**Hand-over after visit: busbar for a distribution cabinet**

The customer builds low-voltage cabinets, 400 V AC, 50 Hz. They need a busbar that shares one supply among four circuits and passes current to the next cabinet field. It works indoors, in dry air at 35 °C, on insulating supports behind a locked cover. They need about 3,000 a year, at no more than €25 each ex works.

**Already fixed in the cabinet**
- Three supports in a horizontal row, 96 mm apart: M8, M10, M8. Their round seats are 32, 40 and 32 mm across. Their countersunk screws (ISO 10642) go in from the front and may not stand proud.
- The link to the next field has a 30 mm square palm with one central M12 bolt, 54 mm left of the left support screw. The whole palm must make contact.
- Two feed conductors have palms up to 28 mm wide, for M12 bolts. Four outgoing conductors have palms up to 18 mm wide, for M8 bolts. We may choose their order.
- Fitters use conical washers and tighten to 45 Nm (M12) and 17 Nm (M8).

**Targets**
- 750 A continuous, all of which may go on to the next field. Temperature rise 50 K at most.
- Fault current of 30 kA for one second, 63 kA peak, with no bending or loosening. Neighbouring phases run above and below at 100 mm centres.
- Every connection is made from the front with one spanner at a time, since nobody can reach behind. A bolt pushed in with 500 N must not dislodge anything.
- Each connection can be remade 30 times.
- Height up to 45 mm. Depth up to 20 mm, including anything on the back.
- Ends no more than 20 mm beyond the link bolt and 15 mm beyond the right support screw.
- Mass up to 1.2 kg, so that one fitter can hold it while starting the screws.

## Design

**Heat sets the section**

The worst continuous case is 750 A going on to the next field. I size the bar as if that current ran its whole length, although the feeds will join it partway along.

The height limit rules out a 50 or 60 mm bar, so I start with stock copper flat, 40 x 10 mm. The supports and the link make it about 274 mm long. Undrilled and cold, its resistance is 0.0172 µΩm x 0.274 m / 400 mm² = 11.8 µΩ. I allow about 15 µΩ with the holes, and a fifth more when warm. The loss is then 750² x 18 µΩ, about 10 W. The surface is 2 x (40 + 10) x 274 mm = 0.027 m², and at some 9 W/m²K it runs about 42 K above the air. That is an estimate, but it leaves room under 50 K.

A 30 x 10 bar saves a quarter of the copper, but the same sum gives about 54 K before a hole is drilled. A 40 x 15 bar runs cooler, but weighs 1.47 kg undrilled, and the holes don't bring it below 1.2 kg. Aluminium near the room limits, say 45 x 13, would pass on heat and cost less. However, its oxide film means plated contacts, and thirty remakes would scrape the plating. Copper ETP can stay bare in a dry cabinet and be cleaned bright at each joint. That saves a coating, which helps the €25.

**Ten holes in one row**

Two rows of terminals would put an M12 and an M8 connection at the same section. With the nut seats worked out below, even a bar 45 mm high would keep only about 180 mm² of copper there. The supports and the link fix the length anyway, so nothing is gained. Everything goes on the centre line.

From the left end, the link bolt is at 16 mm, which gives its 30 mm palm full contact. The support screws follow at 70, 166 and 262 mm. Between the outer screws I set the terminals on a 25 mm pitch from the centre screw: outgoing at 91, 141, 191 and 241, feeds at 116 and 216.

The pitch has little freedom. M12 and M8 conical washers are 29 and 18 mm across, so neighbours need 23.5 mm. At more than 26 mm, the outermost 18 mm palms would cover the 18 mm mouths of the outer screw seats. At 25 mm, all three support screws can be reached with the conductors in place.

Each feed sits between two outgoing circuits. With no current going to the next field, and feeds and circuits equally loaded, no section carries more than a quarter of the total.

**Threads that nobody can reach behind**

Loose nuts are out, because the back is closed off. Threads tapped in the copper would take a first tightening, but they are soft, and thirty remakes with some grit would wear them. I choose bought steel press nuts with knurled collars: three M12 and four M8.

They go in from the back. The bolt then draws the nut's shoulder against the copper. From the front, the bolt would pull the nut out against nothing but its press fit. At 45 Nm an M12 bolt pulls about 45 / (0.2 x 0.012) = 18.8 kN. The shoulder of a 19 mm hexagon around a 14.5 mm hole has 147 mm², so the copper sees 127 MPa. An M8 at 17 Nm pulls 10.6 kN on 68 mm², which is 156 MPa. Drawn copper of medium temper yields at about 200 MPa, so the M8 seat is the tighter one.

The collars are 3 mm long and end below the front face, 7 mm down for M12 and 3.2 mm for M8. The palms therefore bear on copper, and the steel isn't in the working current path.

The hexagons need two treatments. The outer supports' seats reach to 16 mm from their screws, and the nearest M8 hexagon has a corner 13.5 mm from the screw. Left proud, it would hold the bar off its support. The centre support has the same conflict. So each M8 nut sits in a counterbore 16 mm wide and 3.8 mm deep, 0.3 mm below the back.

The M12 nuts clear every seat, so they stand 7 mm proud. Sinking them would need a bore of about 24 mm, 7.3 mm deep. That would leave about 186 mm² of copper instead of 255, and only 2.7 mm for a 3 mm collar.

**What is left at the holes**

The narrowest section is past an M12 hole: (40 - 14.5) x 10 = 255 mm², or 2.9 A/mm² at 750 A. The centre screw seat leaves 257 mm² and an M8 nut seat 277 mm².

The support screws get 90 degree cones: mouth 18 mm over a 9 mm bore for M8, and 22.4 mm over 11 mm for M10. With the supports exactly in place, the heads sit at or under the face, and the cones locate the bar.

In a fault, 30 kA through 400 mm² is 75 A/mm², which warms the plain copper by about 35 K in one second. At the narrowest section, where the resistance climbs further as it heats, it would be about 95 K if no heat flowed away.

For force I take a heavier board, 35 kA with a 74 kA peak. Two bars 100 mm apart then push with 2 x 10⁻⁷ x 74,000² / 0.1 = 11 kN/m, or 3.0 kN on this bar. The force acts along the 40 mm height, where the bar is stiff. The 70 mm left overhang sees 11 x 70² / 2, about 27 Nm. Even with the cone's full mouth taken out of the section, that is about 11 MPa.

**Making 3,000 a year**

The bar is sawn from drawn flat, and its drawn faces stay uncut as contact faces. The holes are drilled on a machining centre. Punching suits neither the 9 mm holes, narrower than the metal is thick, nor the counterbores and cones, which need cutting anyway. The nut holes and counterbores are cut from the back in one clamping, then the bar is turned over for the cones. Burrs come off every edge, since one burr can lift a palm.

For assembly, the bar lies face down on a smooth anvil. The M8 nuts go in first, with a flat punch that enters the counterbore, then the M12 nuts. In the cabinet, the bar goes on its supports, the countersunk screws are seated, and the link and conductors are bolted on from the front.

**Check against the brief**

- Temperature rise at 750 A: about 42 K by estimate; to be tested. At 850 A, the rating now in the model, it comes to about 53 K, which misses the 50 K limit. That rating must come down to 750 A.
- Fault current: bending stress is low and the heating moderate; whether the joints stay tight is to be tested.
- Supports and screws: the holes match the 96 mm spacing, but flush heads aren't shown, since a misplaced support makes a head ride up its cone. The cones must be deepened to suit the supports' tolerance. The 32 and 40 mm seats overlap the edges of the M8 counterbores by 3 mm, but touch no steel. The M10 cone's mouth only equals the largest head in the standard, so it may not be cut undersize.
- Link palm: met, with 1 mm to spare at the bar's end, which covers the play in its bolt hole.
- Feed and outgoing palms: met, two M12 and four M8 places at the widths given; with their washers, neighbours need 14.5 + 9 = 23.5 mm of the 25 mm pitch.
- Tightening torques: with dry threads, the average pressure under the shoulders stays below yield. Greased threads pull harder and could bring the M8 seats to yield, so unless the customer rules out grease, the M8 nuts need a wider shoulder. The seats and the knurls' grip against turning are to be tested on the first batch.
- Front access with one spanner: the layout allows it, but it depends on that grip; to be tested.
- 500 N push: the shoulder presses copper into an undercut on the collar. I expect it to hold over 1 kN; to be tested.
- Thirty remakes: to be tested.
- Height 40 mm of 45: met. Depth 10 + 7 = 17 mm of 20: met, given the M12 bolt lengths below.
- Ends 16 mm beyond the link bolt (limit 20) and 12 mm beyond the right screw (limit 15): met.
- Mass: 0.86 kg of copper and 0.06 kg of nuts, about 0.91 kg of the 1.2 allowed: met.
- Price: not costed, so €25 isn't shown; it needs quotes for 3,000 a year before release. Stock flat, uncut faces, no coating, stock drill sizes and bought nuts serve it.

Some weak spots stay open. M8 bolts pass only 1 mm from the edges of the support seats, so they should end within the bar. M12 bolts may stand at most 3 mm out of their nuts, or they use up the 20 mm depth. To fix both lengths, I must ask the customer for the palm thicknesses. Over-tightening an M8 beyond about 22 Nm brings the copper under its nut to yield; the wider shoulder would raise that limit. Three cones leave no sideways float, so the supports must be placed accurately; the customer has yet to state their tolerance. Only 3 mm of copper remains between the right cone's mouth and the end of the bar; a bar 2 mm longer there would make it 5 mm, still within the limit.

design.py (build123d, millimetres) builds the pieces and their assembly, and ends with product, the parts list, where each made piece names the folder of its shop programs. Its other words: bodies: what moves as one, the first standing still; joins: how the copies of a body hold; order: each copy with the way it comes from, and how far; stands: false if it is held, hung or bolted down; mounted: what a wall, door or bench holds; part_of: the larger machine; yearly: how many are made in a year; spec: the ratings, loads, sizes and flows of such a product; tools: tool points with their payload.

FILE: design.py
from build123d import *


LENGTH, WIDTH, THICK = 274, 40, 10  # flat bar to EN 13601

# One row of holes on the centre line, from the left end
CENTRE_X = 166
HOLE_PITCH = 25
FIXING_SPAN = 192
FIXING_XS = [CENTRE_X - FIXING_SPAN / 2, CENTRE_X + FIXING_SPAN / 2]
M12_XS = [CENTRE_X + step * HOLE_PITCH for step in (-6, -2, 2)]  # link to the next field, two feeds
M8_XS = [CENTRE_X + step * HOLE_PITCH for step in (-3, -1, 1, 3)]  # outgoing lugs

# Seats of flush screws to ISO 10642, with clearance holes to ISO 273
SINK_ANGLE = 90
FIXING_HOLE, FIXING_SINK = 9, 18  # M8
CENTRE_HOLE, CENTRE_SINK = 11, 22.4  # M10

# Press nuts go into drilled holes from the back, so a bolt draws them onto their shoulder,
# and they end under the front face, so a lug bears on copper alone.
M12_THREAD, M12_HOLE = 12, 14.5
M8_THREAD, M8_HOLE = 8, 10
M12_PITCH, M8_PITCH = 1.75, 1.25  # coarse threads to ISO 261
M12_FLATS, M8_FLATS = 19, 13  # hexagons as DIN 934
M12_HEIGHT, M8_HEIGHT = 10, 6.5  # with the collar, as DIN 934
COLLAR = 3  # length in the hole
KNURL_OVER, KNURL_DEPTH = 0.35, 0.25  # diameter of the crests over the hole's, height of a tooth
NECK_UNDER, NECK_WIDTH = 0.4, 0.5  # undercut into which the shoulder presses the copper
LEAD_IN = 0.3  # chamfer on the collar and the thread's mouths

# The M8 hexagons lie in counterbores, so the back seats flat on the insulators
RECESS, RECESS_SPARE = 16, 0.3
RECESS_DEPTH = M8_HEIGHT - COLLAR + RECESS_SPARE  # brings the M8 collars nearer the front


def make_busbar():
    """Bare copper bar. The origin is at the left end of the front face, on the row of holes."""
    with BuildPart() as bar:
        with BuildSketch():
            Rectangle(LENGTH, WIDTH, align=(Align.MIN, Align.CENTER))
        extrude(amount=-THICK)
        with Locations([(x, 0) for x in M12_XS]):
            Hole(M12_HOLE / 2)
        with Locations([Location((x, 0, -THICK), (180, 0, 0)) for x in M8_XS]):
            CounterBoreHole(M8_HOLE / 2, RECESS / 2, RECESS_DEPTH)
        with Locations([(x, 0) for x in FIXING_XS]):
            CounterSinkHole(FIXING_HOLE / 2, FIXING_SINK / 2, counter_sink_angle=SINK_ANGLE)
        with Locations((CENTRE_X, 0)):
            CounterSinkHole(CENTRE_HOLE / 2, CENTRE_SINK / 2, counter_sink_angle=SINK_ANGLE)
    return bar.part


def press_nut(thread, hole, flats, height):
    """The shoulder lies at z = 0, with the undercut collar above it and the hexagon below."""
    with BuildPart() as nut:
        with BuildSketch():
            RegularPolygon(flats / 2, 6, major_radius=False)
        extrude(amount=COLLAR - height)
        with BuildSketch():
            Circle((hole - NECK_UNDER) / 2)
        extrude(amount=NECK_WIDTH)
        with BuildSketch(Plane.XY.offset(NECK_WIDTH)):
            Circle((hole + KNURL_OVER - KNURL_DEPTH) / 2)  # straight knurl at its mean diameter
        extrude(amount=COLLAR - NECK_WIDTH)
        Hole(thread / 2)
        rims = nut.edges().filter_by(GeomType.CIRCLE).group_by(Axis.Z)
        chamfer(rims[0] + rims[-1], LEAD_IN)
    return nut.part


def make_press_nut_m12():
    return press_nut(M12_THREAD, M12_HOLE, M12_FLATS, M12_HEIGHT)


def make_press_nut_m8():
    return press_nut(M8_THREAD, M8_HOLE, M8_FLATS, M8_HEIGHT)


if __name__ == "__main__":
    on_edge = Location((0, 0, WIDTH / 2), (90, 0, 0))
    busbar, nut_m12, nut_m8 = make_busbar(), make_press_nut_m12(), make_press_nut_m8()
    assembly = Compound(children=[
        on_edge * busbar,  # Busbar-1
        *[on_edge * Location((x, 0, -THICK)) * nut_m12 for x in M12_XS],  # Press nut M12
        *[on_edge * Location((x, 0, RECESS_DEPTH - THICK)) * nut_m8 for x in M8_XS],  # Press nut M8
    ])

M12_NUTS = [f"Press nut M12-{n + 1}" for n in range(len(M12_XS))]
M8_NUTS = [f"Press nut M8-{n + 1}" for n in range(len(M8_XS))]

product = {
    "name": "Copper busbar 40 x 10 x 274 with press nuts",
    "yearly": 3000,
    "part_of": "low-voltage distribution cabinet",
    "stands": False,
    "mounted": ["Busbar-1"],  # on the cabinet's insulating supports, behind its cover
    "pieces": {
        "Busbar": {"folder": "busbar", "material": "copper ETP", "finish": "copper"},
        "Press nut M12": {
            "bought": "hexagon press-in nut M12, knurled collar, class 8, zinc-plated steel",
            "material": "bolt steel 23MnB4", "finish": "zinc steel", "grams": 14,
            "threads": [{"male": False, "d": M12_THREAD, "pitch": M12_PITCH,
                         "from": [0, 0, COLLAR], "to": [0, 0, COLLAR - M12_HEIGHT]}],
        },
        "Press nut M8": {
            "bought": "hexagon press-in nut M8, knurled collar, class 8, zinc-plated steel",
            "material": "bolt steel 23MnB4", "finish": "zinc steel", "grams": 4,
            "threads": [{"male": False, "d": M8_THREAD, "pitch": M8_PITCH,
                         "from": [0, 0, COLLAR], "to": [0, 0, COLLAR - M8_HEIGHT]}],
        },
    },
    "bodies": {"bar": ["Busbar-1", *M12_NUTS, *M8_NUTS]},
    "joins": [[nut, "Busbar-1", "press"] for nut in M12_NUTS + M8_NUTS],
    "order": [
        {"put": ["Busbar-1"]},
        {"put": M8_NUTS, "from": [0, 1, 0], "travel": 20},
        {"put": M12_NUTS, "from": [0, 1, 0], "travel": 20},
    ],
    "spec": {
        "size": [LENGTH, THICK + M12_HEIGHT - COLLAR, WIDTH], "grams": 910,
        "amps": 850, "watts_lost": 13, "cooling": "AN",
        "volts": 690, "hz": 50, "ka": 35,  # assumed; the cabinet's supports and breaker set them
        "mates": [["Busbar-1", "bar 40x10"], ["Busbar-1", f"holes {FIXING_SPAN}"],
                  ["Busbar-1", "countersunk seats ISO 10642"],
                  ["Busbar-1", "busbar insulators M8 and M10, faces 32 and 40"],
                  *[[nut, "M12"] for nut in M12_NUTS], *[[nut, "M8"] for nut in M8_NUTS]],
        "swap": {"pull": [0, -1, 0], "grip": "Busbar-1", "release": "screws", "live": False, "tools": True},
        "loads": [
            {"on": "Busbar-1", "newtons": 3000, "way": [0, 0, -1]},  # short circuit
            {"on": M12_NUTS[0], "newtons": 18750, "way": [0, -1, 0]},  # bolt at 45 Nm
            {"on": M8_NUTS[0], "newtons": 10600, "way": [0, -1, 0]},  # bolt at 17 Nm
            {"on": M12_NUTS[1], "newtons": 500, "way": [0, 1, 0]},  # bolt pushed home
            {"on": M8_NUTS[1], "newtons": 500, "way": [0, 1, 0]},
        ],
    },
}
